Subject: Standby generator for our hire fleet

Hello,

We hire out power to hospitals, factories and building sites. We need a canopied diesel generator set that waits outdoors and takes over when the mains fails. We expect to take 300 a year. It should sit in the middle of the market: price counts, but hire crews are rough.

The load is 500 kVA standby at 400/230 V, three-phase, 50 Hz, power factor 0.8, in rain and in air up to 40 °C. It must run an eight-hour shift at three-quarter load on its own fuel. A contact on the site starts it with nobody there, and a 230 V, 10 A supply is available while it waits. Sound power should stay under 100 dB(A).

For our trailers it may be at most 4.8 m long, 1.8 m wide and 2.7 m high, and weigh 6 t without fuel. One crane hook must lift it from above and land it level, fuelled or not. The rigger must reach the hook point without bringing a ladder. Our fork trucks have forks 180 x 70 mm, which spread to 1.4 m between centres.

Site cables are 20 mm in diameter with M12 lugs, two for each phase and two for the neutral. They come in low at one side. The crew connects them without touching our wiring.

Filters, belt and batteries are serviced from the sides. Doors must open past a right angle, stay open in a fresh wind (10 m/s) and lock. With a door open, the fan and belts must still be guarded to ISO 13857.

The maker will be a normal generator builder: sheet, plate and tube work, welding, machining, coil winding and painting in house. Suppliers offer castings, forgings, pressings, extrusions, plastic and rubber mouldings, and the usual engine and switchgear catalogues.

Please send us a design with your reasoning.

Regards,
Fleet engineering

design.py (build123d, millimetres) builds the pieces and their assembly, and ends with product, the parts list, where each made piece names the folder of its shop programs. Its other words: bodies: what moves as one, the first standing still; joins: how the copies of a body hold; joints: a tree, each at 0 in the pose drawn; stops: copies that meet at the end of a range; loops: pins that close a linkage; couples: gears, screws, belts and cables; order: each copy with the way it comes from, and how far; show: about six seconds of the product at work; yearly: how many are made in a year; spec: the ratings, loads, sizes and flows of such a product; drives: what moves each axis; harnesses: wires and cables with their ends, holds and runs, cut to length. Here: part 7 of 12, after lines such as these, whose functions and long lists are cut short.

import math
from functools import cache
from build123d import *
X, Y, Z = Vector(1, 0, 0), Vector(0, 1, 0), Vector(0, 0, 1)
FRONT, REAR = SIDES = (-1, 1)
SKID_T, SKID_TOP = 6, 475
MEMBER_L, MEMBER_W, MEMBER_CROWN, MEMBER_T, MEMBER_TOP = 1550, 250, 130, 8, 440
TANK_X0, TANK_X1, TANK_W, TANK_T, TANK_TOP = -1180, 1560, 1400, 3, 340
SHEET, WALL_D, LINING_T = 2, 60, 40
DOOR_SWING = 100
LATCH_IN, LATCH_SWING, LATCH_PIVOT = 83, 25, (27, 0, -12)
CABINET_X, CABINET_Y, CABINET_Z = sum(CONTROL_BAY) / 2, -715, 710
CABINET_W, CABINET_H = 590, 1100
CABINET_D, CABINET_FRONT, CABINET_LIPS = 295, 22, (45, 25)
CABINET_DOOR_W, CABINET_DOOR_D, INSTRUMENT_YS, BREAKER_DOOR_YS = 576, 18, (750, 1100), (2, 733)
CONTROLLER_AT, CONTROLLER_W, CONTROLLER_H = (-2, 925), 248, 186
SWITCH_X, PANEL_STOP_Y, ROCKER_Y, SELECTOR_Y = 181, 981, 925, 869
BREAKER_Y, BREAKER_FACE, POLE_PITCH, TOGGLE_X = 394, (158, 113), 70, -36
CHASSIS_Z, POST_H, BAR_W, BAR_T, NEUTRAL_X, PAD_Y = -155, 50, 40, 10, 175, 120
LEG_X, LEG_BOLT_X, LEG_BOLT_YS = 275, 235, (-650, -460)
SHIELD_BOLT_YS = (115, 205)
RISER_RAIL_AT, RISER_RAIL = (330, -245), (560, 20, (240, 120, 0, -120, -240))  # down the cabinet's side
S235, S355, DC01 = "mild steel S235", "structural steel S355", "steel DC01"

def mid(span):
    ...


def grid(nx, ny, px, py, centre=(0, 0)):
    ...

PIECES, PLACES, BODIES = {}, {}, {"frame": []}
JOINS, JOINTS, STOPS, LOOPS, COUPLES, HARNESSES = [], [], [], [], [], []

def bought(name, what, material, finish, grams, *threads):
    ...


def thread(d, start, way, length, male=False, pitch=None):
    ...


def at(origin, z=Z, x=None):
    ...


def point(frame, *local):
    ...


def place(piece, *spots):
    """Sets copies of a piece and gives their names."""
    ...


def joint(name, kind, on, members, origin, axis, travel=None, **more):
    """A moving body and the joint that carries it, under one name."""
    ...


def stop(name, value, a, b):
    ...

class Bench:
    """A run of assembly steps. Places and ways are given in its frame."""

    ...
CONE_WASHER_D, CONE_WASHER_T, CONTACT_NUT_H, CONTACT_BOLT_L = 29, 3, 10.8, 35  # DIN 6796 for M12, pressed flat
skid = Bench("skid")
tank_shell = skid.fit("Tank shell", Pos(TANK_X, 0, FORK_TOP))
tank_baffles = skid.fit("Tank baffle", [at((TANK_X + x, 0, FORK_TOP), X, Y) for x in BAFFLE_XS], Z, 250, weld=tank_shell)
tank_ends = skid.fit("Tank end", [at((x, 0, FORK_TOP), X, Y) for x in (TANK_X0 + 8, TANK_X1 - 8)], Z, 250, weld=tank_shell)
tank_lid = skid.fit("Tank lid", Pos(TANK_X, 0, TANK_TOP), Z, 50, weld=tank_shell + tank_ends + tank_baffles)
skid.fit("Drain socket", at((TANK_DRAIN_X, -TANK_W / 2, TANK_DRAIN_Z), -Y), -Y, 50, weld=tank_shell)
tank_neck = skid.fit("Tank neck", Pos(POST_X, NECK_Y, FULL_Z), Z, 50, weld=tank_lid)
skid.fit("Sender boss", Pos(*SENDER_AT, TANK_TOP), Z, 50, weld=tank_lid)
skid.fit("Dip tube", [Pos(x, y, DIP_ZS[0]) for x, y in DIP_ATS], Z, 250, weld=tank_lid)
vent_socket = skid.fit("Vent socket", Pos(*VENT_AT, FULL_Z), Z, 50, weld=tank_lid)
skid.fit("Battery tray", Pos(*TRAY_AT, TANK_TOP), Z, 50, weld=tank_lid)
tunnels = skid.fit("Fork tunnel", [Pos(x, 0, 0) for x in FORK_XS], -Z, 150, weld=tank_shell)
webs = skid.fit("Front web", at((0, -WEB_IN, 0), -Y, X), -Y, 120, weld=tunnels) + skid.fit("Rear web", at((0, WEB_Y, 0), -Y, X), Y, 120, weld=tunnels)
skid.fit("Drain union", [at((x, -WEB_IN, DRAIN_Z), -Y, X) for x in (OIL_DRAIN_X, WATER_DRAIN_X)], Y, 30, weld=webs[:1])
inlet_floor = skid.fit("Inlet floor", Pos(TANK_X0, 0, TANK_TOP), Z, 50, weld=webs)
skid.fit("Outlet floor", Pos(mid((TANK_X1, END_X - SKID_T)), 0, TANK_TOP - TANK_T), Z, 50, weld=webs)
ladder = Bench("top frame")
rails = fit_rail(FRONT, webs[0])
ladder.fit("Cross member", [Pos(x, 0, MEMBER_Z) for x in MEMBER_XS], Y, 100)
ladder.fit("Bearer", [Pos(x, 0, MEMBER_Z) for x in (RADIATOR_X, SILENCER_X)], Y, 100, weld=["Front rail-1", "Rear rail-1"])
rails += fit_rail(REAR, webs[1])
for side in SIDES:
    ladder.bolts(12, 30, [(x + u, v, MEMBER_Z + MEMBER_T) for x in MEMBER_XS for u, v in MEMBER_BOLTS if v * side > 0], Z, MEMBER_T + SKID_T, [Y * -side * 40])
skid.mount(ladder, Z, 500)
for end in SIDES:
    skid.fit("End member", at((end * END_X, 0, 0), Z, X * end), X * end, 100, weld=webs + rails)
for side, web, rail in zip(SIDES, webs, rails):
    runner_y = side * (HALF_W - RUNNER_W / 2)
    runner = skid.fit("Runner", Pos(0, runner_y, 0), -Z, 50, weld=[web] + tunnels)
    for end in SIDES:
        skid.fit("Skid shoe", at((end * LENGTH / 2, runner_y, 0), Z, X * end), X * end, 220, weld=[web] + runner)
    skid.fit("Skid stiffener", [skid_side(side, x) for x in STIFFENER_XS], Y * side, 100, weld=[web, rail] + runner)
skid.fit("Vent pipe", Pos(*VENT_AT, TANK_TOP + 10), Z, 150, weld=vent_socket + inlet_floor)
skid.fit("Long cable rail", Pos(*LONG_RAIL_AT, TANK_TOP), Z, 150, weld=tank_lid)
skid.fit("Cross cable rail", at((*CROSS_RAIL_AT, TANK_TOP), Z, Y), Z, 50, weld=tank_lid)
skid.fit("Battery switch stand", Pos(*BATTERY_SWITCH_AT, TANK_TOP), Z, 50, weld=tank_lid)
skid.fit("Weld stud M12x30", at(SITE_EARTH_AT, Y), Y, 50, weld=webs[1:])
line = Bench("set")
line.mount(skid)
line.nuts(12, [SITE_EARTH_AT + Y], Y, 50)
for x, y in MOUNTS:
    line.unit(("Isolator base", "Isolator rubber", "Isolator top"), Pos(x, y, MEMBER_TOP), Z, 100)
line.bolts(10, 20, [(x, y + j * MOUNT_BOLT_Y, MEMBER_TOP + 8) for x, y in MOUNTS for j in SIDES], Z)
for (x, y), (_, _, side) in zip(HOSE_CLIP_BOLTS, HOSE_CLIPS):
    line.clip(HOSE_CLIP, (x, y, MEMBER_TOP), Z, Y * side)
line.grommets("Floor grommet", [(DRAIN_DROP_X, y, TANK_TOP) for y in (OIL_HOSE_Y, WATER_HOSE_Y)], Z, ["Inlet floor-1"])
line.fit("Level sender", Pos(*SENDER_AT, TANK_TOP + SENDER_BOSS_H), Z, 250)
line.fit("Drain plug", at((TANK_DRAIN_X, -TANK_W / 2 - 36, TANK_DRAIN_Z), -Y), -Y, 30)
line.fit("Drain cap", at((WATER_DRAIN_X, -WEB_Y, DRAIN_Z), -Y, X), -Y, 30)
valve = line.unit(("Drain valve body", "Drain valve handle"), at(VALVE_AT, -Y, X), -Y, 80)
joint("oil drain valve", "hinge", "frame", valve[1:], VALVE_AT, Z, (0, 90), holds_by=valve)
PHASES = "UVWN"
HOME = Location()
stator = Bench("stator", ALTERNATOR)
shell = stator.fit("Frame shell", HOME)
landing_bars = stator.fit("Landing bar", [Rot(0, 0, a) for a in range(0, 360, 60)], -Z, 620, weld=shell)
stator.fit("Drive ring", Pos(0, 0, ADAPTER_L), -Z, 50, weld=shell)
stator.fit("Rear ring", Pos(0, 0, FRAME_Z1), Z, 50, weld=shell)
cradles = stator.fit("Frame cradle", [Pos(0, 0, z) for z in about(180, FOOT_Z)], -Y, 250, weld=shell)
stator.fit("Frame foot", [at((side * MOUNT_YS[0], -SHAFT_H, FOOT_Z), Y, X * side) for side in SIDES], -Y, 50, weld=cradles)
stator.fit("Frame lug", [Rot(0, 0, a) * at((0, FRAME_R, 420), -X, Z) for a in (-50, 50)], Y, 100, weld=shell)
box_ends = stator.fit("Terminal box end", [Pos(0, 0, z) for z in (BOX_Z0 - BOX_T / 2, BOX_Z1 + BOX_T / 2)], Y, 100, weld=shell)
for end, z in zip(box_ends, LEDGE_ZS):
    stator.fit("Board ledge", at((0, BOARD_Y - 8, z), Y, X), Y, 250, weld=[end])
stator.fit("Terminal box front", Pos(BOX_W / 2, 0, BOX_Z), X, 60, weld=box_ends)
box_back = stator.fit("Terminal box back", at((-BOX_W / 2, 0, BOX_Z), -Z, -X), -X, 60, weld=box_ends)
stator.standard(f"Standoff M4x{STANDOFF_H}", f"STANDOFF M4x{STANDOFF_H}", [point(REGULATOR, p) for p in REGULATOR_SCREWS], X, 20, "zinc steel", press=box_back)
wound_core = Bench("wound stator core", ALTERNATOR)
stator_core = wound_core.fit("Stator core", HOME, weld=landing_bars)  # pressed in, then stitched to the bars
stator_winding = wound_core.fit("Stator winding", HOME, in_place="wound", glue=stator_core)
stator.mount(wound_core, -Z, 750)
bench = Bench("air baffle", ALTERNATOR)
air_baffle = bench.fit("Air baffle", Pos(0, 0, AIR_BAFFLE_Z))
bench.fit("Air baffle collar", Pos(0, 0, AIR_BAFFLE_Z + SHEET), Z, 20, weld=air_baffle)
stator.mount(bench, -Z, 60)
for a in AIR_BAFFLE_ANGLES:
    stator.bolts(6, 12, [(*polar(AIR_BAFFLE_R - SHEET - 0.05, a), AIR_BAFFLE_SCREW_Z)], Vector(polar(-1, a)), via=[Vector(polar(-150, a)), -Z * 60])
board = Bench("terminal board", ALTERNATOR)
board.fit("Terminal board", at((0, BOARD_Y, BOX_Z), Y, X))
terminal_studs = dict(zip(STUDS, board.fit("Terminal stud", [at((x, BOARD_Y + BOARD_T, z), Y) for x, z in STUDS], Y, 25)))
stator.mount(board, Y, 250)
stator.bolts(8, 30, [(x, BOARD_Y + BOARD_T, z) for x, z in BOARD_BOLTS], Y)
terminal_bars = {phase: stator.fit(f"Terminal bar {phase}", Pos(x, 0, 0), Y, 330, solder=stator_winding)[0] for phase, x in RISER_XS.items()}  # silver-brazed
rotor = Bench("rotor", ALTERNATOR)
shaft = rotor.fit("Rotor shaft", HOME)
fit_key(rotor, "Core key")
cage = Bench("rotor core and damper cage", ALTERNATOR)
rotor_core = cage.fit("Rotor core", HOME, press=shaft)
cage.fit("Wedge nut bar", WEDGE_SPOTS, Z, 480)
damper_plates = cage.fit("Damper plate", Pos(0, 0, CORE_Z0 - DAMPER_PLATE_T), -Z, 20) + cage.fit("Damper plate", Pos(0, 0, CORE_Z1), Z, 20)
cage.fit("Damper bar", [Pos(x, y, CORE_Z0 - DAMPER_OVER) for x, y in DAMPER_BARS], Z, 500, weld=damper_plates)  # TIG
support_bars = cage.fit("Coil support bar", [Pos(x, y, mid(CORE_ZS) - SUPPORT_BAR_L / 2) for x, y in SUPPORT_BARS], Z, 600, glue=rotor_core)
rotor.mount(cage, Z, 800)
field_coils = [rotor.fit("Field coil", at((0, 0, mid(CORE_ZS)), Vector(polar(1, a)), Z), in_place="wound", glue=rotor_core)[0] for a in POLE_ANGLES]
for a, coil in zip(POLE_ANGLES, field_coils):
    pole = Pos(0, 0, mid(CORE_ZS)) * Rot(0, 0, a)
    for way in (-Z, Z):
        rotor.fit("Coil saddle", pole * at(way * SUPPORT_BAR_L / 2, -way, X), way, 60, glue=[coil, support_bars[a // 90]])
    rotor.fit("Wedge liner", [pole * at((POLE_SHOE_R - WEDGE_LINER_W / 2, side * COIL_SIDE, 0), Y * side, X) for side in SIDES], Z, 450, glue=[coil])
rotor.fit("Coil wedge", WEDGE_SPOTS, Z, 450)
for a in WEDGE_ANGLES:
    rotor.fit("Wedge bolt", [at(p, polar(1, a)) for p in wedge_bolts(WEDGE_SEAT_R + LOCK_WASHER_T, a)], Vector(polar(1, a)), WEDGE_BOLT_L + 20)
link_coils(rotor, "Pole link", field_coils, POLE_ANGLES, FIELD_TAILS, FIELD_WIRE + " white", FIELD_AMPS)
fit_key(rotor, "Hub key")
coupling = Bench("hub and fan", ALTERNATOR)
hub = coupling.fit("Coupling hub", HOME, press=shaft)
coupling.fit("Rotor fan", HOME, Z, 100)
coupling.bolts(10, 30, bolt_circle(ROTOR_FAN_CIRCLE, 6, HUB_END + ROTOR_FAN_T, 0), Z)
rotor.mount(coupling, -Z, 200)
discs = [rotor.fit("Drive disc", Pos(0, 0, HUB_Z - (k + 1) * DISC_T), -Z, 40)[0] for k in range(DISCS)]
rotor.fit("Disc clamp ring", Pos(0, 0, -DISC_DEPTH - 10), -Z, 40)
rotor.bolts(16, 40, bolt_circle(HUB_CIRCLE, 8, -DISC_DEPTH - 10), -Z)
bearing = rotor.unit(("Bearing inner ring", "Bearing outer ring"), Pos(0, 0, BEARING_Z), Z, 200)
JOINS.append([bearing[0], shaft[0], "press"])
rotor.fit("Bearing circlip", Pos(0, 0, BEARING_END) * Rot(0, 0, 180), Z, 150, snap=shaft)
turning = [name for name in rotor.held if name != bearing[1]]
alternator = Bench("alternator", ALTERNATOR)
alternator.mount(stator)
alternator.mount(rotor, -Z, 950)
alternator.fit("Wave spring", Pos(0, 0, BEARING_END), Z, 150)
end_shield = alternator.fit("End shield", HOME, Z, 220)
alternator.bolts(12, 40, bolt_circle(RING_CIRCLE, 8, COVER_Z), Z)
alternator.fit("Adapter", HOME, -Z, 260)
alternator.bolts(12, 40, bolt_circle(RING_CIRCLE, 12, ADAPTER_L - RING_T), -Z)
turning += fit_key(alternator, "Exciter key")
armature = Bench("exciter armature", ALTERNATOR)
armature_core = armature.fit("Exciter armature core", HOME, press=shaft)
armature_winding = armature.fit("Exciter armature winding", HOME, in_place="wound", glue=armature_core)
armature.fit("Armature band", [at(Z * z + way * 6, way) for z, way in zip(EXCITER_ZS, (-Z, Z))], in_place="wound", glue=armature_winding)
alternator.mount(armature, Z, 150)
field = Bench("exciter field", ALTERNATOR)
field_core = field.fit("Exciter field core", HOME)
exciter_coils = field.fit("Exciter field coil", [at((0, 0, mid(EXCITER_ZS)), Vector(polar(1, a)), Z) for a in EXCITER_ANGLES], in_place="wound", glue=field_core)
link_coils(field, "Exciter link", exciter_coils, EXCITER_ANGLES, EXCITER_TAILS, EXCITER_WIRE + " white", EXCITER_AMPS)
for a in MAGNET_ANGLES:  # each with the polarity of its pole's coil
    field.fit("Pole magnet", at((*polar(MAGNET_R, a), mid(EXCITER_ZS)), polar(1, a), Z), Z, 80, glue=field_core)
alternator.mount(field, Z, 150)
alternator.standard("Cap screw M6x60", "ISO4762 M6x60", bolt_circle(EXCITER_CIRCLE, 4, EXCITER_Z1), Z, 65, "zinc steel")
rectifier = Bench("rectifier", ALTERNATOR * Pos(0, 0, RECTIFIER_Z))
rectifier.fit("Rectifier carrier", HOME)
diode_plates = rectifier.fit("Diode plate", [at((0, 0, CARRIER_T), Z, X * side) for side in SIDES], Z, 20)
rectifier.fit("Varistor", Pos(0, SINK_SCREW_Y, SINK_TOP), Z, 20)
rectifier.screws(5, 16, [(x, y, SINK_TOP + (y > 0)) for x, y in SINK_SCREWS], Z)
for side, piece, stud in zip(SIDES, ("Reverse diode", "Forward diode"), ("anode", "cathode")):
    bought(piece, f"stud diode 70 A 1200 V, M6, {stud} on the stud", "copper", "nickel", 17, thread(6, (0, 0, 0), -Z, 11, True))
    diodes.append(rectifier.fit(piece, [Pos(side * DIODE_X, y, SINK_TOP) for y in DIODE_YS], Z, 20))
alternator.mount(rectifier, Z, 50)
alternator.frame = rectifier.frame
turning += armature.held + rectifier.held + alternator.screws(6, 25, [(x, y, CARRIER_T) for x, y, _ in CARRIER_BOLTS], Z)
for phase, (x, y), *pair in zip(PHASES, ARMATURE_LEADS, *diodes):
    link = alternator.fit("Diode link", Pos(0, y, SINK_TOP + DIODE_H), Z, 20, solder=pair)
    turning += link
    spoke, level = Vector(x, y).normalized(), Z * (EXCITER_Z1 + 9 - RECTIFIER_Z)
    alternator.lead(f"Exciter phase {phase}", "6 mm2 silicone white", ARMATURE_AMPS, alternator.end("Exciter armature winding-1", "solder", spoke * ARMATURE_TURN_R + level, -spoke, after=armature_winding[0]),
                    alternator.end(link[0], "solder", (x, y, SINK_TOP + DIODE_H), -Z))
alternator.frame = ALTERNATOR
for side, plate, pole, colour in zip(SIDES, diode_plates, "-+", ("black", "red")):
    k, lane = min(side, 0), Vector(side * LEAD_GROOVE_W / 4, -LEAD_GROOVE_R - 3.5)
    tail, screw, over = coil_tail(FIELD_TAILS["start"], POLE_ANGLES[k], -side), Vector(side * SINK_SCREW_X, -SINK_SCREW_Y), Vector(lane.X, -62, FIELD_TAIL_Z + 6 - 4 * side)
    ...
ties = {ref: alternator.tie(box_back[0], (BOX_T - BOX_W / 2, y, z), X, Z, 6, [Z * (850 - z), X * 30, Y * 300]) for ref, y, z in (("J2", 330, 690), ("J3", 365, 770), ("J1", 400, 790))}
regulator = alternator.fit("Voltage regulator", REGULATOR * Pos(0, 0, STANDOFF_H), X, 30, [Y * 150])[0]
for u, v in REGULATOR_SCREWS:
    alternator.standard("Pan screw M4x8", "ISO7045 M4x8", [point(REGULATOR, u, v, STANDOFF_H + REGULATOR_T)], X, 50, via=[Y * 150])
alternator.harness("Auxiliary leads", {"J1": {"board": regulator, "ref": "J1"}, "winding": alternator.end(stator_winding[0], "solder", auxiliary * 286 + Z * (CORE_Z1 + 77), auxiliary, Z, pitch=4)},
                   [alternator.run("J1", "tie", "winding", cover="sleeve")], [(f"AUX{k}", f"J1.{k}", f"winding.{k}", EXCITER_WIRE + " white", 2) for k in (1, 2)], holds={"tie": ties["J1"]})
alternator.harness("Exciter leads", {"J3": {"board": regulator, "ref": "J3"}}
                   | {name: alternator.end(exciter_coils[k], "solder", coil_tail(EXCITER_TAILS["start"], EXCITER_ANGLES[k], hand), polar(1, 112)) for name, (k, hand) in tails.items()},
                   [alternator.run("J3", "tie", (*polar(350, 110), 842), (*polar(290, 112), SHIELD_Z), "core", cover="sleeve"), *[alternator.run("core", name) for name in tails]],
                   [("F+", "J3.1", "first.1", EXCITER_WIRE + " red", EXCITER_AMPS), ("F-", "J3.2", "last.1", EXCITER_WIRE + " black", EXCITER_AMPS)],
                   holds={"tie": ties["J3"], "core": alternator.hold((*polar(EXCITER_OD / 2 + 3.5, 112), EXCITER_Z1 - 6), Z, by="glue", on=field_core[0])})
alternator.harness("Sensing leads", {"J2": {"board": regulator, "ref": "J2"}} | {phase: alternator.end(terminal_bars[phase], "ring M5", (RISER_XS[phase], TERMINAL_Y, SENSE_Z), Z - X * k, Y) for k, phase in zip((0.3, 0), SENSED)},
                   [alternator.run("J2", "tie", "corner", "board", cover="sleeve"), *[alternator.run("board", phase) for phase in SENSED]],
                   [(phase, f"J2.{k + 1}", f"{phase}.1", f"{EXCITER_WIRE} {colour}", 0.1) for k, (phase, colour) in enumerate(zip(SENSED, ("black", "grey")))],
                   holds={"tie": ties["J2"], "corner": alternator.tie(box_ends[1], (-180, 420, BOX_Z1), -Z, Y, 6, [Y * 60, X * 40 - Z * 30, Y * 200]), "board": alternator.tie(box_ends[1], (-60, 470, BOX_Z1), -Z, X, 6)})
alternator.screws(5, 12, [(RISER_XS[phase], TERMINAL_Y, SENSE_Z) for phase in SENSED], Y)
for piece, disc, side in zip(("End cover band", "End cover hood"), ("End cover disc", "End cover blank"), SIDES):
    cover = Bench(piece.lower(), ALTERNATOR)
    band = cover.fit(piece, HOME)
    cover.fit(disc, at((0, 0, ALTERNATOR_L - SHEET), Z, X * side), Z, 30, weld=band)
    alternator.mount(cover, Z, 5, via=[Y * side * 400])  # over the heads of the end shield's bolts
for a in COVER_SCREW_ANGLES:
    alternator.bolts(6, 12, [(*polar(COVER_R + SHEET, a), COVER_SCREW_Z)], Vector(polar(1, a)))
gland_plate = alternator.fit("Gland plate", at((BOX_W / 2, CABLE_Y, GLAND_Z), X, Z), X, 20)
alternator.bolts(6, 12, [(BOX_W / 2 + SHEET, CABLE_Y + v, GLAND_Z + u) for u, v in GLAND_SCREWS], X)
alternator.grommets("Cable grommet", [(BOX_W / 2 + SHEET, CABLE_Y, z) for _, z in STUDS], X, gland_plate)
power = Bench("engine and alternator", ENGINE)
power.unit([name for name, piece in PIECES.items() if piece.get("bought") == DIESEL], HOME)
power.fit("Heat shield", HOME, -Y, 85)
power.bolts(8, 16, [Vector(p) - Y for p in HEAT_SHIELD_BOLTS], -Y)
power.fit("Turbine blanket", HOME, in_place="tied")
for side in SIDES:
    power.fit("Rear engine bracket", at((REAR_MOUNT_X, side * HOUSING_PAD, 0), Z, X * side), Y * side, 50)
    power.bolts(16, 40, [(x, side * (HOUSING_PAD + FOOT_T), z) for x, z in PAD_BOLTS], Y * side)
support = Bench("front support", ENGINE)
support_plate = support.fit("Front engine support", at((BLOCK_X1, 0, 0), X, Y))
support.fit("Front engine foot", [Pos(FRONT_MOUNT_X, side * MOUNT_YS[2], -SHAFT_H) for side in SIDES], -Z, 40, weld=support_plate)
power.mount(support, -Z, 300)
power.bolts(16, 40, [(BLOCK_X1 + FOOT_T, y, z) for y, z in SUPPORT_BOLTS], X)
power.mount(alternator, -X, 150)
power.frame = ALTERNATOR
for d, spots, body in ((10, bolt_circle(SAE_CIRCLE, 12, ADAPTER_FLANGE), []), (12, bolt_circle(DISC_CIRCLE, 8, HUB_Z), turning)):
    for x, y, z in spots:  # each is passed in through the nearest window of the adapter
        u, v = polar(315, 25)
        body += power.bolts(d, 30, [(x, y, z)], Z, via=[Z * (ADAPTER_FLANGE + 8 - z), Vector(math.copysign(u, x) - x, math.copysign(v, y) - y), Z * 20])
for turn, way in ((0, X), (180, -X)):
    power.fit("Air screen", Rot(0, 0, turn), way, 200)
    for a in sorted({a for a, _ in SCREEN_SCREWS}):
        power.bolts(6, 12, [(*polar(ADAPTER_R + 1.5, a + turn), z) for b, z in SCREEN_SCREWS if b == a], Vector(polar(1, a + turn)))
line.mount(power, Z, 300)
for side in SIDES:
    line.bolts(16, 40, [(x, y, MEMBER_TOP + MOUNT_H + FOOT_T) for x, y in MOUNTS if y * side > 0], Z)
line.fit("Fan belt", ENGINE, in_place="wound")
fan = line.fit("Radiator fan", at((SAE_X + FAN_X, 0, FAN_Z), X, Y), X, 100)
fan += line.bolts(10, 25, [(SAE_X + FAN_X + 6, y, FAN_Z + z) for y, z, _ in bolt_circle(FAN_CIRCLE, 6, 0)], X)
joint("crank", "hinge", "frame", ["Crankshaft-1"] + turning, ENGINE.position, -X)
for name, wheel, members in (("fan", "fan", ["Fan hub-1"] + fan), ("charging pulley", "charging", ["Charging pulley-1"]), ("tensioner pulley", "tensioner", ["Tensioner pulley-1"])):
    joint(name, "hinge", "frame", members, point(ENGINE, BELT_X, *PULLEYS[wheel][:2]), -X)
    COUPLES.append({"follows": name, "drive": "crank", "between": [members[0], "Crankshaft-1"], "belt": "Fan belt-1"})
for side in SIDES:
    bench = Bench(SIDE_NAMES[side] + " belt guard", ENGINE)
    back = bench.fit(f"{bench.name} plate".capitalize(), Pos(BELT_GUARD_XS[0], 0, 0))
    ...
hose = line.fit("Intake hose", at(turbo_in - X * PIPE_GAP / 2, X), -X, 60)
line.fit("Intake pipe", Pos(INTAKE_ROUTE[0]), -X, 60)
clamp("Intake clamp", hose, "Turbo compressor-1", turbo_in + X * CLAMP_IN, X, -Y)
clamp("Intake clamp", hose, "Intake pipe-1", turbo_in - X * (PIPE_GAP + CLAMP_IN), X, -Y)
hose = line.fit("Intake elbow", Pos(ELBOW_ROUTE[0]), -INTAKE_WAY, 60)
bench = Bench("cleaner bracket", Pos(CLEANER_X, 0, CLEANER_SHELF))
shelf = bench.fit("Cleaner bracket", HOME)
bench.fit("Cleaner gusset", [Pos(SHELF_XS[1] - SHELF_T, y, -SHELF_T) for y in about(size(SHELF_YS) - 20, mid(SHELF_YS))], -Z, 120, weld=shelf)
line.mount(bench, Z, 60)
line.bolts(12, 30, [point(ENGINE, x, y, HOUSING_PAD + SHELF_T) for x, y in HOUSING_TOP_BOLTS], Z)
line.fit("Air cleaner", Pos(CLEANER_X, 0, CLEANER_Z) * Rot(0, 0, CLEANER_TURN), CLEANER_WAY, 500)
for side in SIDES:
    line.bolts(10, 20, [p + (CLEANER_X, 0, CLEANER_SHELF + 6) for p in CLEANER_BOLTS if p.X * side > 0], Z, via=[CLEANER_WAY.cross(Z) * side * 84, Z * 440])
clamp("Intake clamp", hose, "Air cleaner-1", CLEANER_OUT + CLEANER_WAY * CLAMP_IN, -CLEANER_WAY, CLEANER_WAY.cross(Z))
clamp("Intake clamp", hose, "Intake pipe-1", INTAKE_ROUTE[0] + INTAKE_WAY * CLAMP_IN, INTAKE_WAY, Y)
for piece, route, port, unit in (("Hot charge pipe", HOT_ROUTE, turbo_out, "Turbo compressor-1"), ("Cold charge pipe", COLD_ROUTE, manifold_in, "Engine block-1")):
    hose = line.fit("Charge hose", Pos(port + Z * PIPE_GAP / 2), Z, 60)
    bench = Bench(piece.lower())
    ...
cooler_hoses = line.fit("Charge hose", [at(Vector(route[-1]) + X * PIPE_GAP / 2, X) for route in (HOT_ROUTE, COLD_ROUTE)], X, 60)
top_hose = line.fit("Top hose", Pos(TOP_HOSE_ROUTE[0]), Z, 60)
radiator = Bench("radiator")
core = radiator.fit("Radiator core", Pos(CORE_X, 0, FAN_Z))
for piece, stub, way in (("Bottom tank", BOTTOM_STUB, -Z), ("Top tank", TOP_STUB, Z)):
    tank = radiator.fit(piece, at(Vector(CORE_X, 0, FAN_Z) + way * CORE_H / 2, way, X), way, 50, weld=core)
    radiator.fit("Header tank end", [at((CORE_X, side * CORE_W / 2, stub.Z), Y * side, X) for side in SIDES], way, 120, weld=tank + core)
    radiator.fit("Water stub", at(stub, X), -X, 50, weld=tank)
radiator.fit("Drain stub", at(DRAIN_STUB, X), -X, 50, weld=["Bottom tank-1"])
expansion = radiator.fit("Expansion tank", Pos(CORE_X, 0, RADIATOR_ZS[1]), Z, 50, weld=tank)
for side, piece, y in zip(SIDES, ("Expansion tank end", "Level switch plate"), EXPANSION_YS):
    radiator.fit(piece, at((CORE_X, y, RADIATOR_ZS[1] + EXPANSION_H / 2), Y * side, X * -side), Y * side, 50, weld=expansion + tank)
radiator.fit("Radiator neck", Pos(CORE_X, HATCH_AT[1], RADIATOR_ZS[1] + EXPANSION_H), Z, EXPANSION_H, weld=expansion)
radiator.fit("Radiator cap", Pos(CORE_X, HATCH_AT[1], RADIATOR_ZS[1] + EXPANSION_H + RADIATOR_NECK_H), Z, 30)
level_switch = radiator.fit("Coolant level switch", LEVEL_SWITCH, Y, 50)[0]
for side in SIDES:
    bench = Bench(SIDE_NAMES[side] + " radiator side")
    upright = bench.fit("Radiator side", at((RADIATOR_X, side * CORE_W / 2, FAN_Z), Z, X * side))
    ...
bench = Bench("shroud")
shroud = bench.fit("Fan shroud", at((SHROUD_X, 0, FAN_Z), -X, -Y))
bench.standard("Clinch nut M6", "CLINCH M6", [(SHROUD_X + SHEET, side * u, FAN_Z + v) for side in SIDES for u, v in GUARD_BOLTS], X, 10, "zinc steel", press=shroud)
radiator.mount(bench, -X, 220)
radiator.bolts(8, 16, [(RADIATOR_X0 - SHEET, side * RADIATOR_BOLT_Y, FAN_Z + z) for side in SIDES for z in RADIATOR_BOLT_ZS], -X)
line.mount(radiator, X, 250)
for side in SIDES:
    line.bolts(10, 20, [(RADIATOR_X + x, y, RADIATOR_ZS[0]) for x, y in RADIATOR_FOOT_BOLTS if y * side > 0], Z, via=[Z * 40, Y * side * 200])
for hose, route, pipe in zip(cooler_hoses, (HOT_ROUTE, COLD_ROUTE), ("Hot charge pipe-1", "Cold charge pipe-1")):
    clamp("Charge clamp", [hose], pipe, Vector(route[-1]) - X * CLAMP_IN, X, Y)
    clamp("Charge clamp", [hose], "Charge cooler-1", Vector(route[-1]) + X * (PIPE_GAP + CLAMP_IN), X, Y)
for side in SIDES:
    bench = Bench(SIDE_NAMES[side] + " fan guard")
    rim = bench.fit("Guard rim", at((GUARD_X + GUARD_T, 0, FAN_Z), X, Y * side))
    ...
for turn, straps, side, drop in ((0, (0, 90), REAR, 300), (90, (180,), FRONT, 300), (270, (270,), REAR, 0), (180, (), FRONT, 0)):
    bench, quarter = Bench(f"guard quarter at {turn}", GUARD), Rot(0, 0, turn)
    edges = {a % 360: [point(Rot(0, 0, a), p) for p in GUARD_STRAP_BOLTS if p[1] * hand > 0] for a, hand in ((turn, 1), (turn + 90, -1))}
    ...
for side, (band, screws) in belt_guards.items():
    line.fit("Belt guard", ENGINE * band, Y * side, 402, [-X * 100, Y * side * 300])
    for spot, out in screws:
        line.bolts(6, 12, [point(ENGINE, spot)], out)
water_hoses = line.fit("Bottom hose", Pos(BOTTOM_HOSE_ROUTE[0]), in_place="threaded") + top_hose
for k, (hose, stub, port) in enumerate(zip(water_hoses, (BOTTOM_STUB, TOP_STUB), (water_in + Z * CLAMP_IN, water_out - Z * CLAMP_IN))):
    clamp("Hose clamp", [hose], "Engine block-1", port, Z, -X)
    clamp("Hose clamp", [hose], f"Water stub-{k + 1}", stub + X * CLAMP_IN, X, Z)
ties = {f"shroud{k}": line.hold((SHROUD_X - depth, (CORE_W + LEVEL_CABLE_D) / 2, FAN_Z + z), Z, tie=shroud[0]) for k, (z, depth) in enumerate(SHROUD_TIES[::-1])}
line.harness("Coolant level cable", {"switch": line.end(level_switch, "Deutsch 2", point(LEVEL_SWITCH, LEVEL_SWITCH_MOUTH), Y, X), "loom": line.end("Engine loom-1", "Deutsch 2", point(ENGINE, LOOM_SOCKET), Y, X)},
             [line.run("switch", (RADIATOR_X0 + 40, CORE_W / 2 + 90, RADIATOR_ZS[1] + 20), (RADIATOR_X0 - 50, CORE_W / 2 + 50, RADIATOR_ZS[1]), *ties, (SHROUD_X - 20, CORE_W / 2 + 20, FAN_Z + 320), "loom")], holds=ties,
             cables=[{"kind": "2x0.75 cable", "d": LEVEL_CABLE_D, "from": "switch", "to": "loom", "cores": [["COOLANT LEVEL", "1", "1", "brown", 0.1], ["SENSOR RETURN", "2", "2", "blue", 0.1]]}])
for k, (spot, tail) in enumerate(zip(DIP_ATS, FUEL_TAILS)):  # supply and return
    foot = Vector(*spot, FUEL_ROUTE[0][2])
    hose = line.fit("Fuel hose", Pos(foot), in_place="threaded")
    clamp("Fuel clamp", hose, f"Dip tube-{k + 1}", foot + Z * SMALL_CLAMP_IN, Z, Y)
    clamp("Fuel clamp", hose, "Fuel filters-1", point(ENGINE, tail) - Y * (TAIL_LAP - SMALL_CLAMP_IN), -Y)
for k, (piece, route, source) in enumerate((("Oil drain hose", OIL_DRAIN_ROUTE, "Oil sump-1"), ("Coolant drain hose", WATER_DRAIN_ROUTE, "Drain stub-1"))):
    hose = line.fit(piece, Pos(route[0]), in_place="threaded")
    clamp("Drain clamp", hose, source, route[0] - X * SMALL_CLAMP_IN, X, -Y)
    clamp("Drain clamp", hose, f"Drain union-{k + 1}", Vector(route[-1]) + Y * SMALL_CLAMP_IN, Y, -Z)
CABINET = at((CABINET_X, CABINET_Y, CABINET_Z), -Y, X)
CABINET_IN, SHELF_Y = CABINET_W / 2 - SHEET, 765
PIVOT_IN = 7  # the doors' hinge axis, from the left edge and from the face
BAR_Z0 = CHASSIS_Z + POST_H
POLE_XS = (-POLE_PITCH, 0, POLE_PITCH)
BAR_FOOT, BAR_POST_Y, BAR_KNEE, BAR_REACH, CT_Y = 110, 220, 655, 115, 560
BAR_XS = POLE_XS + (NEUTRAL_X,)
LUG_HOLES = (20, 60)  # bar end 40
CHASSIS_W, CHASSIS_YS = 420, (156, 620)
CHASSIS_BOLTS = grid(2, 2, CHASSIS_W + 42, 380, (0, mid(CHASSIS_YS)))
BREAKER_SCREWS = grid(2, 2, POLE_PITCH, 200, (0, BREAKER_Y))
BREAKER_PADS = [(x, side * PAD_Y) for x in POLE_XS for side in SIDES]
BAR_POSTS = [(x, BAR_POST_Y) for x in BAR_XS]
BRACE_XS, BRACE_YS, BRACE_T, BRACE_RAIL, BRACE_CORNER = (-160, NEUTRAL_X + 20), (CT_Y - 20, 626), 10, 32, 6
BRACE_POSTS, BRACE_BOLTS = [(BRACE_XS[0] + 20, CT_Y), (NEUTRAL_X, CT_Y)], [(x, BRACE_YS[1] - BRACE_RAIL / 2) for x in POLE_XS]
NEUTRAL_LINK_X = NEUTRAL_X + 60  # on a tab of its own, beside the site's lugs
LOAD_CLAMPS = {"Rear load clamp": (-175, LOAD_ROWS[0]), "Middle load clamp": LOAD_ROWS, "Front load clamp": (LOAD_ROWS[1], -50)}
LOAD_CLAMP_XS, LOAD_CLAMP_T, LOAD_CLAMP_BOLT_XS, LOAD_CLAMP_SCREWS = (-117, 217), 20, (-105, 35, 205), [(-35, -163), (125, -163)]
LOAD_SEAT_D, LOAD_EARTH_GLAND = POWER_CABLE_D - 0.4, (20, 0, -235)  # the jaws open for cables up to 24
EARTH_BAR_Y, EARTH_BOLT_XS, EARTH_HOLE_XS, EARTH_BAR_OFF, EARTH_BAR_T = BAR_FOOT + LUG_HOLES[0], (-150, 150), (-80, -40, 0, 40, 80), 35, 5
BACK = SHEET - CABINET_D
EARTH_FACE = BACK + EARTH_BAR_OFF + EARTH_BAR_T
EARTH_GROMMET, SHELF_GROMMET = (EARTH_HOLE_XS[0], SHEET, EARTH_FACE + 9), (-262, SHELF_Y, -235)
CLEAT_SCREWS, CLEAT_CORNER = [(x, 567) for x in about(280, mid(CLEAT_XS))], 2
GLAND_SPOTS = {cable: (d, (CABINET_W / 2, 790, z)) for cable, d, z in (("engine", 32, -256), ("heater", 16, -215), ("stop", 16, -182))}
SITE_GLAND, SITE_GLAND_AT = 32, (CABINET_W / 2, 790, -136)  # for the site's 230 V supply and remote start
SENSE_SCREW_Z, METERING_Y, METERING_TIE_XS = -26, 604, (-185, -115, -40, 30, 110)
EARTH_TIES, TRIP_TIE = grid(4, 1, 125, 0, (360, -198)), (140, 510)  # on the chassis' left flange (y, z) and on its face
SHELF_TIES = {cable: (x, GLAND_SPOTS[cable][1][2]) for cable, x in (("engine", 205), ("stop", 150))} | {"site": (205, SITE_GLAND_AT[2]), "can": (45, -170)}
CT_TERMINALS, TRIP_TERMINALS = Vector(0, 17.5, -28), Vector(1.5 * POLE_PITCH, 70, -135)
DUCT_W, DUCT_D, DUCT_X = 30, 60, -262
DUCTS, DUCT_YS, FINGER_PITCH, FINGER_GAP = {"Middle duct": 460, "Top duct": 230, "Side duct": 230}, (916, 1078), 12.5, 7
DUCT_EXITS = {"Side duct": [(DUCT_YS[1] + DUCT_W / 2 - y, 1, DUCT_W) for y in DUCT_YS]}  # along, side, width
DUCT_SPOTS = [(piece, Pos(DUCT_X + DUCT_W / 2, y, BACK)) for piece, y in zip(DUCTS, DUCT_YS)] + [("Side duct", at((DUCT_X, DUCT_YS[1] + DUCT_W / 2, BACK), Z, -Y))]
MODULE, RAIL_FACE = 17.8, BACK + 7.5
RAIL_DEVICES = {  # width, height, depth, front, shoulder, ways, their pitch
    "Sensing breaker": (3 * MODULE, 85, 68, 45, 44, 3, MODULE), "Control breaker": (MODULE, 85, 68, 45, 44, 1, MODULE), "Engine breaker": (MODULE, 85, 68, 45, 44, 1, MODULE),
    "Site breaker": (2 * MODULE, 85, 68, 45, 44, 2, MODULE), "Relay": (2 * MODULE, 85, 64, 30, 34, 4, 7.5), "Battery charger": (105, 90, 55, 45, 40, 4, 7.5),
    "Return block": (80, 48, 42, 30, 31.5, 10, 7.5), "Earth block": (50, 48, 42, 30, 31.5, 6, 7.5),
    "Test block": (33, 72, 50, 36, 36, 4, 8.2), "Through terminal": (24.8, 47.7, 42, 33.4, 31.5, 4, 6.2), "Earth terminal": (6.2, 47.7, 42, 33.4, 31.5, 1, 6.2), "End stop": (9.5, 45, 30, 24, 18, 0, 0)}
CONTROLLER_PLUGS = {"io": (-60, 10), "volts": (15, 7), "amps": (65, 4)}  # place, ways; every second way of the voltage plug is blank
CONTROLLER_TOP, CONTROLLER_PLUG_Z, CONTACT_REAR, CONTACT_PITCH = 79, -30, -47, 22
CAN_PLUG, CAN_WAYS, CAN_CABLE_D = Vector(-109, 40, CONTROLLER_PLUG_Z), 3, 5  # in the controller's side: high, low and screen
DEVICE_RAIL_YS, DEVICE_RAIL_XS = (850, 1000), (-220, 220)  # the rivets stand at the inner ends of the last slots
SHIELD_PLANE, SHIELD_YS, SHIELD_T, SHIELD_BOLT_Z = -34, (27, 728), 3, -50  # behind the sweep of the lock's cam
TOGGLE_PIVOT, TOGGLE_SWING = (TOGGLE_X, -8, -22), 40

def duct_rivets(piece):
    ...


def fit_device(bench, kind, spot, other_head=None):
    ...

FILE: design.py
bought("Contact bolt M12", f"hexagon bolt M12 x {CONTACT_BOLT_L}, class 8.8, with captive conical spring washer DIN 6796, zinc plated", "steel, class 8.8", "zinc steel", 57,
       thread(12, (0, 0, 0), -Z, CONTACT_BOLT_L - CONE_WASHER_T, True))
bought("Current transformer", "current transformer 800/5, window 40.5 x 10.5", "PC V0 with iron and copper", "black plastic", 380, thread(5, (0, 0, 40), -Z, 34))

cabinet = Bench("cabinet", CABINET)
cabinet_body = cabinet.fit("Cabinet body", HOME)
cabinet.fit("Cabinet shelf", Pos(0, SHELF_Y, 0), Y, 400, weld=cabinet_body)
cabinet.fit("Cabinet top", Pos(0, CABINET_H, 0), Y, 50, weld=cabinet_body)
cabinet.fit("Cabinet floor", HOME, -Y, 50, weld=cabinet_body)
PIVOT_X, cabinet_doors = PIVOT_IN - CABINET_DOOR_W / 2, {}
for piece, ys in (("Instrument door", INSTRUMENT_YS), ("Breaker door", BREAKER_DOOR_YS)):
    bench = Bench(piece.lower(), CABINET)
    door = bench.fit(piece, Pos(0, mid(ys), 0))
    for y in (ys[0] + 60, ys[1] - 60):
        arm = cabinet.fit("Cabinet hinge arm", Pos(PIVOT_X, y, -PIVOT_IN), Z, 40, weld=cabinet_body)[0]
        door += bench.fit("Cabinet hinge leaf", Pos(PIVOT_X, y, -PIVOT_IN), -Z, 40, weld=door[:1])
    cabinet_doors[piece.lower()] = bench
    joint(piece.lower(), "hinge", "frame", door, point(CABINET, PIVOT_X, ys[0], -PIVOT_IN), -Z, (0, 90), lifts_off=True,
          after={"control latch": LATCH_SWING, "control door": DOOR_SWING, piece.lower() + " lock": 90})
    stop(piece.lower(), 90, door[0], arm)

cabinet.fit("Cabinet cable rail", at((CABINET_W / 2, *RISER_RAIL_AT), X, Y), X, 30, weld=cabinet_body)
for piece, what, colour, grams in (
        ("Sensing breaker", "circuit breaker 3-pole C2 400 V", "light grey", 300), ("Control breaker", "circuit breaker 1-pole C6 60 V DC", "light grey", 100),
        ("Engine breaker", "circuit breaker 1-pole C13 60 V DC", "light grey", 100), ("Site breaker", "residual-current breaker 2-pole C10 230 V 30 mA", "light grey", 210),
        ("Relay", "rail relay, coil 24 V with diode, contact 30 A 250 V", "black", 85), ("Battery charger", "rail battery charger 230 V to 27.6 V 5 A, class II, fused output", "dark grey", 330),
        ("Test block", "rail test block for current transformers, 4 ways, 6 mm2 30 A, with shorting slides", "grey", 100),
        ("Return block", "rail distribution block, 10 common ways a side, 4 mm2 32 A", "grey", 95), ("Earth block", "rail earth distribution block, 6 common ways a side, 4 mm2", "#8fb81e", 65),
        ("Through terminal", "through terminals 4 mm2 32 A for a 35 mm rail, block of four", "grey", 36), ("Earth terminal", "rail earth terminal 4 mm2", "#8fb81e", 20), ("End stop", "screw end clamp for a 35 mm rail", "grey", 9)):
    bought(piece, what, "PA6-GF30 V0", colour + " plastic", grams)
TERMINAL_GROUPS = {"": "- -", "site": "L N PE", "stop": "STOP1 STOP2", "heater": "HEAT N1 PE", "power": "B+ 0V 0V CRANK RUN", "signal": "D+ LEVEL COMMON", "remote": "START 0V", "-": "- -"}  # two spare ways at each end
terminal_ways = [(group, net) for group, nets in TERMINAL_GROUPS.items() for net in nets.split()]
terminal_row = []
while terminal_ways:
    piece = "Earth terminal" if terminal_ways[0][1] == "PE" else "Through terminal"
    terminal_row.append(([terminal_ways.pop(0)[0] for _ in range(RAIL_DEVICES[piece][5])], piece))
on_rail = {}
for y, x, row in zip(DEVICE_RAIL_YS, (-111, -212), (
        [("bond", "Earth block"), ("return", "Return block"), *terminal_row],  # the earth block is screwed to the rail, and is this row's end stop
        [("", "End stop"), ("Q1", "Sensing breaker"), ("Q2", "Control breaker"), ("Q3", "Engine breaker"), ("Q4", "Site breaker"), ("X1", "Test block"),
         ("K1", "Relay"), ("K2", "Relay"), ("K3", "Relay"), ("G1", "Battery charger")])):
    bench = Bench(f"rail at {y}", CABINET)
    rail = bench.fit("Device rail", Pos(0, y, BACK))
    for tags, piece in [*row, ("", "End stop")]:
        w, h, _, _, shoulder, _, pitch = RAIL_DEVICES[piece]
        name = bench.fit(piece, Pos(x + w / 2, y, RAIL_FACE), Z, 90, snap=rail)[0]
        tags = tags if isinstance(tags, list) else [tags]
        for tag, (u, _) in zip(tags, grid(len(tags), 1, pitch, 0, (x + w / 2, 0))):
            on_rail.setdefault(tag, []).append((name, Vector(u, y, RAIL_FACE + 0.55 * shoulder), h, pitch))
        x += w
    cabinet.mount(bench, Z, 320)


def shelf_tie(cable, d):
    x, z = SHELF_TIES[cable]
    return cabinet.hold((x, SHELF_Y + d / 2 + 0.5, z), X, tie="Cabinet shelf-1")


def rail_end(side, *tags):
    """The upper (1) or lower (-1) terminals of a device or of a group of terminals."""
    group = [device for tag in tags for device in on_rail[tag]]
    name, _, h, pitch = group[len(group) // 2]
    return cabinet.end(name, "ferrule", (group[0][1] + group[-1][1]) / 2 + Y * (side * h / 2), Y * side, X, pitch=pitch)


cabinet.rivets(5, 1 + SHEET, [(x, y, BACK + 1) for x in DEVICE_RAIL_XS for y in DEVICE_RAIL_YS], Z)
ducts = []
for piece, spot in DUCT_SPOTS:
    bought(piece, f"slotted wiring duct {DUCT_W} x {DUCT_D}, {DUCTS[piece]} long", "PVC", "grey plastic", round(0.3 * DUCTS[piece]))
    ducts += cabinet.fit(piece, spot, Z, 100, [X * 40 * (len(ducts) > 1) - Y * 30])
    cabinet.rivets(4, 4, [point(spot, x, 0, 2) for x in duct_rivets(piece)], Z)
glands = {cable: cabinet.gland(d, spot, X) for cable, (d, spot) in GLAND_SPOTS.items()}
cabinet.gland(SITE_GLAND, SITE_GLAND_AT, X, plugged=True)
cabinet.grommets("Cable grommet", [SHELF_GROMMET], Y, ["Cabinet shelf-1"])
cabinet.grommets("Cable grommet", [EARTH_GROMMET], Y, ["Cabinet floor-1"])
cabinet.standard("Clinch nut M6", "CLINCH M6", [(x, y, BACK) for x, y in CLEAT_SCREWS], Z, 10, "zinc steel", press=cabinet_body)
cabinet.gland(SITE_GLAND, LOAD_EARTH_GLAND, -Y, plugged=True, nut_via=[Y * 30, Z * 300])
cabinet.fit("Load seal", at((0, 0, 0), -Y, X), -Y, 20, glue=["Cabinet floor-1"])
cabinet.standard("Clinch nut M6", "CLINCH M6", [(x, 0, z) for x, z in LOAD_CLAMP_SCREWS], -Y, 10, "zinc steel", press=["Cabinet floor-1"])
bench = Bench("load clamp", CABINET * at((0, SHEET + LOAD_CLAMP_T, 0), -Y, X))
for piece, (_, row) in LOAD_CLAMPS.items():
    bench.fit(piece, HOME, Y, 40)
bench.bolts(8, 90, [(x, row, LOAD_CLAMP_T / 2) for x in LOAD_CLAMP_BOLT_XS], Y)
cabinet.mount(bench, Y, 60, via=[Z * 260])
cabinet.screws(6, 25, [(x, SHEET + LOAD_CLAMP_T, z) for x, z in LOAD_CLAMP_SCREWS], Y, [Y * 30, Z * 260])
cabinet.fit("Earth bar", Pos(0, EARTH_BAR_Y, BACK), Z, 320)
EARTH_BAR_BOLTS = [(x, EARTH_BAR_Y, BACK + EARTH_BAR_T) for x in EARTH_BOLT_XS]
bar_bolt = cabinet.bolts(8, 20, EARTH_BAR_BOLTS, Z, EARTH_BAR_T + SHEET)[0]
for side, piece in zip(SIDES, ("Long cabinet leg", "Short cabinet leg")):
    cabinet.fit(piece, at((side * LEG_X, 0, CABINET_Y - mid(LEG_BOLT_YS)), Y, X * -side), -Y, 40)
cabinet.bolts(10, 25, [(side * LEG_BOLT_X, SHEET, CABINET_Y - y) for side in SIDES for y in LEG_BOLT_YS], Y, SHEET + SKID_T, [Vector(5, 30)])
gear = Bench("switchgear", CABINET)
gear.fit("Breaker chassis", Pos(0, mid(CHASSIS_YS), CHASSIS_Z))
gear.fit("Bar insulator", [Pos(x, y, CHASSIS_Z) for x, y in BAR_POSTS], Z, 30)
gear.bolts(10, 20, [(x, y, CHASSIS_Z - 3) for x, y in BAR_POSTS], -Z)
gear.fit("Brace insulator", [Pos(x, y, CHASSIS_Z) for x, y in BRACE_POSTS], Z, 30)
gear.bolts(8, 16, [(x, y, CHASSIS_Z - 3) for x, y in BRACE_POSTS], -Z)
gear.fit("Bar brace", Pos(0, 0, BAR_Z0 - BRACE_T), Z, 30)
gear.bolts(8, 20, [(*BRACE_POSTS[0], BAR_Z0)], Z)
breaker = gear.put(place("Breaker", CABINET * Pos(0, BREAKER_Y, 0)) + place("Breaker toggle", CABINET * Pos(0, BREAKER_Y, 0) * Pos(TOGGLE_PIVOT)), Z, 80)
gear.screws(6, 25, [(x, y, CHASSIS_Z + 20) for x, y in BREAKER_SCREWS], Z)
gear.fit("Load bar", [Pos(x, 0, BAR_Z0) for x in POLE_XS], Z, 100)
gear.fit("Neutral bar", Pos(NEUTRAL_X, 0, BAR_Z0), Z, 150)
for k, x in enumerate(POLE_XS):
    bench = Bench(f"line {k + 1}", CABINET)
    bench.fit("Line bar", Pos(x, 0, BAR_Z0))
    bench.fit("Current transformer", Pos(x, CT_Y, BAR_Z0 + BAR_T / 2), -Y, 100)
    bench.screws(5, 40, [(x, CT_Y, BAR_Z0 + BAR_T + 40)], Z)
    gear.mount(bench, Z, 170)
gear.fit("Contact bolt M12", [Pos(x, BREAKER_Y + y, BAR_Z0 + BAR_T) for x, y in BREAKER_PADS], Z, CONTACT_BOLT_L)
gear.bolts(8, 20, [(x, y, BAR_Z0 + BAR_T) for x, y in BRACE_BOLTS], Z)
gear.bolts(8, 30, [(*BRACE_POSTS[1], BAR_Z0 + BAR_T)], Z)
gear.bolts(10, 25, [(x, y, BAR_Z0 + BAR_T) for x, y in BAR_POSTS], Z)
gear.screws(5, 12, [(x, BAR_KNEE, BAR_Z0 + SENSE_SCREW_Z) for x in BAR_XS], Y)
cabinet.mount(gear, Z, 320)
cabinet.bolts(8, 16, [(x, y, -CABINET_D) for x, y in CHASSIS_BOLTS], -Z, SHEET + 3)
cabinet.fit("Neutral link", Pos(0, EARTH_BAR_Y, 0), -Y, 45, [Z * 300])
for x, z, grip in ((EARTH_HOLE_XS[-1], EARTH_FACE + EARTH_BAR_T, 2 * EARTH_BAR_T), (NEUTRAL_LINK_X, BAR_Z0 + BAR_T, BAR_T + EARTH_BAR_T), (EARTH_HOLE_XS[0], EARTH_FACE, EARTH_BAR_T)):
    cabinet.contact_nuts([(x, EARTH_BAR_Y, z - grip)], -Z, 1, [-Y * 50])
    earth_bolt = cabinet.bolts(12, 30, [(x, EARTH_BAR_Y, z)], Z, via=[-Y * 50, Z * 300])[0]
for side in SIDES:
    cabinet.fit("Shield bracket", at((side * CABINET_IN, mid(SHIELD_BOLT_YS), SHIELD_PLANE), Z, X * -side), X * -side, 60)
    cabinet.bolts(6, 12, [(side * CABINET_W / 2, y, SHIELD_BOLT_Z) for y in SHIELD_BOLT_YS], X * side)
joint("breaker toggle", "hinge", "frame", breaker[1:], point(CABINET * Pos(0, BREAKER_Y, 0), TOGGLE_PIVOT), -X, (0, TOGGLE_SWING), holds_by=breaker)

bench = cabinet_doors["instrument door"]
bare = len(bench.held)
LOOM_D, DOOR_STUD = 15, Vector(-160, 1010, -SHEET)
bought("Weld stud M6x12", "weld stud M6 x 12, ISO 13918 PT, steel 4.8, copper plated", S235, "copper", 2.5, thread(6, (0, 0, 1), Z, 11, True))
door_stud = bench.fit("Weld stud M6x12", at(DOOR_STUD, -Z), -Z, 20, weld=["Instrument door-1"])[0]
bench.unit(("Controller", "Controller display", "Controller keys"), Pos(*CONTROLLER_AT, 0), Z, 60)
bench.fit("Controller clip", Pos(*CONTROLLER_AT, 0), -Z, 50)
rocker = bench.unit(("Rocker switch", "Rocker key"), Pos(SWITCH_X, ROCKER_Y, 0), Z, 30)

JOINS.append([rocker[0], "Instrument door-1", "snap"])
panel_stop = fit_device(bench, "Stop button", Pos(SWITCH_X, PANEL_STOP_Y, 0), "Panel stop head")
selector = fit_device(bench, "Selector", Pos(SWITCH_X, SELECTOR_Y, 0))
bench.nuts(6, [DOOR_STUD - Z], -Z, 15)
DOOR_TIES = [(-222, 965, Y, LOOM_D), (-138, 1066, X, LOOM_D), (-45, 1066, X, 12), (25, 1066, X, 10), (135, 1030, Y, 7), (135, 915, Y, 5)]
holds = {f"d{k}": bench.tie("Instrument door-1", (x, y, -SHEET), -Z, along, d) for k, (x, y, along, d) in enumerate(DOOR_TIES)}
holds["hinge"] = cabinet.tie("Cabinet shelf-1", (-205, SHELF_Y, -125), Y, Z, LOOM_D)
can_ties = {"can0": shelf_tie("can", CAN_CABLE_D), "can1": cabinet.tie("Cabinet shelf-1", (-110, SHELF_Y, -125), Y, Z, CAN_CABLE_D),
            "can2": bench.tie("Instrument door-1", (-175, 900, -SHEET), -Z, Y, CAN_CABLE_D)}
BODIES["instrument door"] += [name for name in bench.held[bare:] if name != rocker[1]]
joint("rocker", "hinge", "instrument door", rocker[1:], point(CABINET, SWITCH_X, ROCKER_Y, 0), X, (0, 18), holds_by=rocker)
joint("panel stop", "slide", "instrument door", panel_stop[1:], point(CABINET, SWITCH_X, PANEL_STOP_Y, 0), Y, (0, 5), holds_by=list(panel_stop))
joint("selector", "hinge", "instrument door", selector[1:], point(CABINET, SWITCH_X, SELECTOR_Y, 0), Y, (0, 90), holds_by=list(selector))

ends = {tag: rail_end(-1, tag) for tag in on_rail if tag[:1].isupper()} | {tag: rail_end(1, tag) for tag in on_rail if tag[:1].islower()}
feeds = {tag + "in": rail_end(1, tag) for tag in on_rail if tag[:1] in ("Q", "X")}
runs, DUCT_Z = [], BACK + 30
for row, y, trough in zip((ends, feeds), DUCT_YS, ducts):  # a trunk in each duct, and a branch to each device
    *stations_x, (last_x, last) = sorted((end["at"][0] - CABINET_X, tag) for tag, end in row.items())
    holds |= {"by" + tag: cabinet.hold((x - 16, y, DUCT_Z), X) for x, tag in stations_x}
    runs += [cabinet.run("corner", (DUCT_X, y, DUCT_Z), "by" + stations_x[0][1], dressed=True),
             cabinet.run(*["by" + tag for _, tag in stations_x], (last_x, y, DUCT_Z), last, dressed=True)]
    runs += [cabinet.run("by" + tag, (x, y, DUCT_Z), tag, **{"in": trough}) for x, tag in stations_x]
    DUCT_EXITS[trough[:-2]] = [(end["at"][0] - CABINET_X - DUCT_X - DUCT_W / 2, -end["out"][2], 10) for end in row.values()]
holds["corner"] = cabinet.hold((DUCT_X, DUCT_YS[0] - 45, DUCT_Z), Y)
holds |= {f"m{k}": cabinet.hold((x, METERING_Y, CHASSIS_Z + 7 - k), X, tie="Breaker chassis-1") for k, x in enumerate(METERING_TIE_XS)}
holds["m5"] = cabinet.hold((*TRIP_TIE, CHASSIS_Z + 3), Y, tie="Breaker chassis-1")
earth_ties = {f"e{k}": cabinet.hold((-CHASSIS_W / 2 - 2.5, y, z), Y, tie="Breaker chassis-1") for k, (y, z) in enumerate(EARTH_TIES[::-1])}
line_bars = [f"Line bar-{k + 1}" for k in range(len(POLE_XS))] + ["Neutral bar-1"]
ends |= feeds | {f"bar{phase}": cabinet.end(bar, "ring M5", (x, BAR_KNEE, BAR_Z0 + SENSE_SCREW_Z), -X, Y) for phase, bar, x in zip(PHASES, line_bars, BAR_XS)}
ends |= {f"ct{phase}": cabinet.end(f"Current transformer-{k + 1}", "ferrule", CT_TERMINALS + (x, CT_Y, BAR_Z0 + BAR_T / 2), Y, X, pitch=12) for k, (phase, x) in enumerate(zip(PHASES, POLE_XS))}
ends |= {plug: cabinet.end("Controller-1", f"pluggable 5.08 {ways}", Vector(x, CONTROLLER_TOP, CONTROLLER_PLUG_Z) + CONTROLLER_AT, Y, X, keyed="coding pins") for plug, (x, ways) in CONTROLLER_PLUGS.items()}
ends |= {tag: cabinet.end(f"{kind} contacts-1", "ferrule", (SWITCH_X, y, CONTACT_REAR), -Z, Y, pitch=CONTACT_PITCH) for tag, kind, y in (("S1", "Selector", SELECTOR_Y), ("S2", "Stop button", PANEL_STOP_Y))}
ends |= {"S3": cabinet.end(rocker[0], "spade 4.8", (SWITCH_X, ROCKER_Y, -20), -Z, Y, pitch=14), "door": cabinet.end(door_stud, "ring M6", DOOR_STUD - Z, -X, -Z),
         "trip": cabinet.end(breaker[0], "ferrule", TRIP_TERMINALS + Y * BREAKER_Y, X, Z, pitch=8), "earth": cabinet.end(bar_bolt, "ring M8", EARTH_BAR_BOLTS[0], -X, Z)}
runs += [cabinet.run("corner", "hinge", "d0", "d1", cover="spiral"), cabinet.run("d1", "d2", "d3", "d4", "d5", "S1", cover="ties"),
         cabinet.run("corner", SHELF_GROMMET, "m0", cover="braid"), cabinet.run("m0", "m1", "m2", "m3", "m4", "m5", "trip", cover="ties"),
         cabinet.run("m0", (-CHASSIS_W / 2 - 10, METERING_Y - 8, CHASSIS_Z - 10), *earth_ties, "earth")]
runs += [cabinet.run(*branch.split()) for branch in ("d0 door", "d1 io", "d2 volts", "d3 amps", "d4 S2", "d4 S3", "m0 barU", "m1 ctU", "m2 ctV", "m3 ctW", "m4 barN")]
runs += [cabinet.run(tie, (x - POLE_PITCH / 2, BAR_KNEE - 5, BAR_Z0 + SENSE_SCREW_Z), "bar" + phase) for tie, phase, x in zip(("m2", "m3"), PHASES[1:], POLE_XS[1:])]
SIGNAL, FEED, MAINS, CT_WIRE = "0.75 mm2 flex ", "2.5 mm2 ", "1.5 mm2 600 V ", "1.5 mm2 flex "
EARTH_WIRE = "2.5 mm2 flex green-yellow"
# Each earth and each return has a clamp of its own; where a feed loops on, two wires of one size share a twin ferrule.
wires = [("B+", "power.1", "Q3in.1", "4 mm2 PTFE red", 18), ("B+", "Q3in.1", "Q2in.1", "4 mm2 red", 5), ("B+", "G1.3", "Q2in.1", "4 mm2 red", 5), ("0V", "G1.4", "return.8", FEED + "black", 5),
         ("0V", "power.2", "return.10", "4 mm2 black", 15), ("0V", "power.3", "return.9", FEED + "black", 10),
         ("ENGINE", "Q3.1", "K1.3", FEED + "red", 10), ("ENGINE", "Q3.1", "K2.3", FEED + "red", 5), ("RUN", "K1.4", "power.5", FEED + "orange", 10), ("CRANK", "K2.4", "power.4", FEED + "white", 5),
         ("CONTROL", "Q2.1", "S1.1", SIGNAL + "red", 3), ("CONTROL", "S1.1", "S3.1", SIGNAL + "red", 0.1), ("ON", "S1.2", "io.2", SIGNAL + "red", 1), ("ON", "S1.2", "S2.1", SIGNAL + "red", 2),
         ("0V", "return.1", "io.1", SIGNAL + "black", 1), ("STOP1", "S2.2", "stop.1", SIGNAL + "violet", 2), ("STOP2", "stop.2", "io.3", SIGNAL + "violet", 2),
         ("RUN COIL", "io.4", "K1.1", SIGNAL + "orange", 0.1), ("CRANK COIL", "io.5", "K2.1", SIGNAL + "white", 0.1), ("HEAT COIL", "S3.2", "K3.1", SIGNAL + "pink", 0.1),
         *[("0V", f"K{k}.2", f"return.{k + 2}", SIGNAL + "black", 0.1) for k in (1, 2, 3)],
         ("TRIP", "io.6", "trip.1", SIGNAL + "grey", 1.5), ("0V", "trip.2", "return.2", SIGNAL + "black", 1.5),
         ("L", "site.1", "Q4in.1", MAINS + "brown", 8), ("SITE N", "site.2", "Q4in.2", MAINS + "blue", 8), ("L1", "Q4.1", "G1.1", MAINS + "brown", 1), ("N1", "Q4.2", "G1.2", MAINS + "blue", 1),
         ("L1", "Q4.1", "K3.3", MAINS + "brown", 6.5), ("HEAT", "K3.4", "heater.1", MAINS + "brown", 6.5), ("N1", "Q4.2", "heater.2", MAINS + "blue", 6.5),
         ("PE", "site.3", "bond.5", EARTH_WIRE), ("PE", "heater.3", "bond.4", EARTH_WIRE), ("PE", "bond.2", "door.1", EARTH_WIRE), ("PE", "bond.1", "earth.1", EARTH_WIRE),
         ("START", "remote.1", "io.10", SIGNAL + "brown", 0.1), ("0V", "remote.2", "return.6", SIGNAL + "black", 0.1),
         ("N", "barN.1", "volts.7", SIGNAL + "600 V blue", 0.1), ("CT COMMON", "ctW.2", "ctV.2", CT_WIRE + "white", 5), ("CT COMMON", "ctV.2", "ctU.2", CT_WIRE + "white", 5),
         ("CT COMMON", "ctU.2", "X1in.4", CT_WIRE + "white", 5), ("CT COMMON", "X1.4", "amps.4", CT_WIRE + "white", 5), ("CT COMMON>PE", "X1in.4", "bond.3", CT_WIRE + "green-yellow")]
SIGNALS = list(zip(TERMINAL_GROUPS["signal"].split(), ("blue", "pink", "grey")))
PHASE_COLOURS = ("brown", "black", "grey", "blue")
wires += [(net, f"signal.{k + 1}", f"io.{k + 7}", SIGNAL + colour, 0.2) for k, (net, colour) in enumerate(SIGNALS)]
for k, phase, colour in zip((1, 2, 3), PHASES, PHASE_COLOURS):
    wires += [(phase, f"bar{phase}.1", f"Q1in.{k}", f"1.5 mm2 silicone 600 V {colour}", 0.1), (f"SENSE {phase}", f"Q1.{k}", f"volts.{2 * k - 1}", f"{SIGNAL}600 V {colour}", 0.1),
              (f"CT {phase}", f"ct{phase}.1", f"X1in.{k}", CT_WIRE + colour, 5), (f"CT {phase}", f"X1.{k}", f"amps.{k}", CT_WIRE + colour, 5)]
cabinet.harness("Cabinet loom", ends, runs, wires, holds=holds | earth_ties)
line.mount(cabinet, Z, 400)
line.bolts(10, 25, [(CABINET_X - LEG_BOLT_X, y, TANK_TOP + SKID_T) for y in LEG_BOLT_YS], Z, SKID_T + TANK_T, [Z * 150])
line.bolts(10, 20, [(CABINET_X + LEG_BOLT_X, y, MEMBER_TOP + SKID_T) for y in LEG_BOLT_YS], Z, via=[Z * 60])
line.frame = CABINET
bought("Duct lid", f"lid for slotted wiring duct {DUCT_W} wide, {DUCTS['Top duct']} long", "PVC", "grey plastic", 21)
for (piece, spot), trough in zip(DUCT_SPOTS, ducts):
    line.fit("Duct lid", [spot * Pos(x, 0, 0) for x in range(0, DUCTS[piece], DUCTS["Top duct"])], Z, 80, [-Y * 30, X * 40 * (trough == ducts[2])], snap=[trough])
line.frame = HOME


# ================================================================ Cables between alternator, engine, batteries and cabinet
POWER_MM2, EARTH_CABLE, BATTERY_CABLE = 185, "120 mm2 flex green-yellow", "70 mm2 flex "
LUG_SPOTS = [Vector(x, BAR_KNEE, BAR_Z0 - BAR_REACH + LUG_HOLES[0]) for x in BAR_XS]
line.frame = CABINET
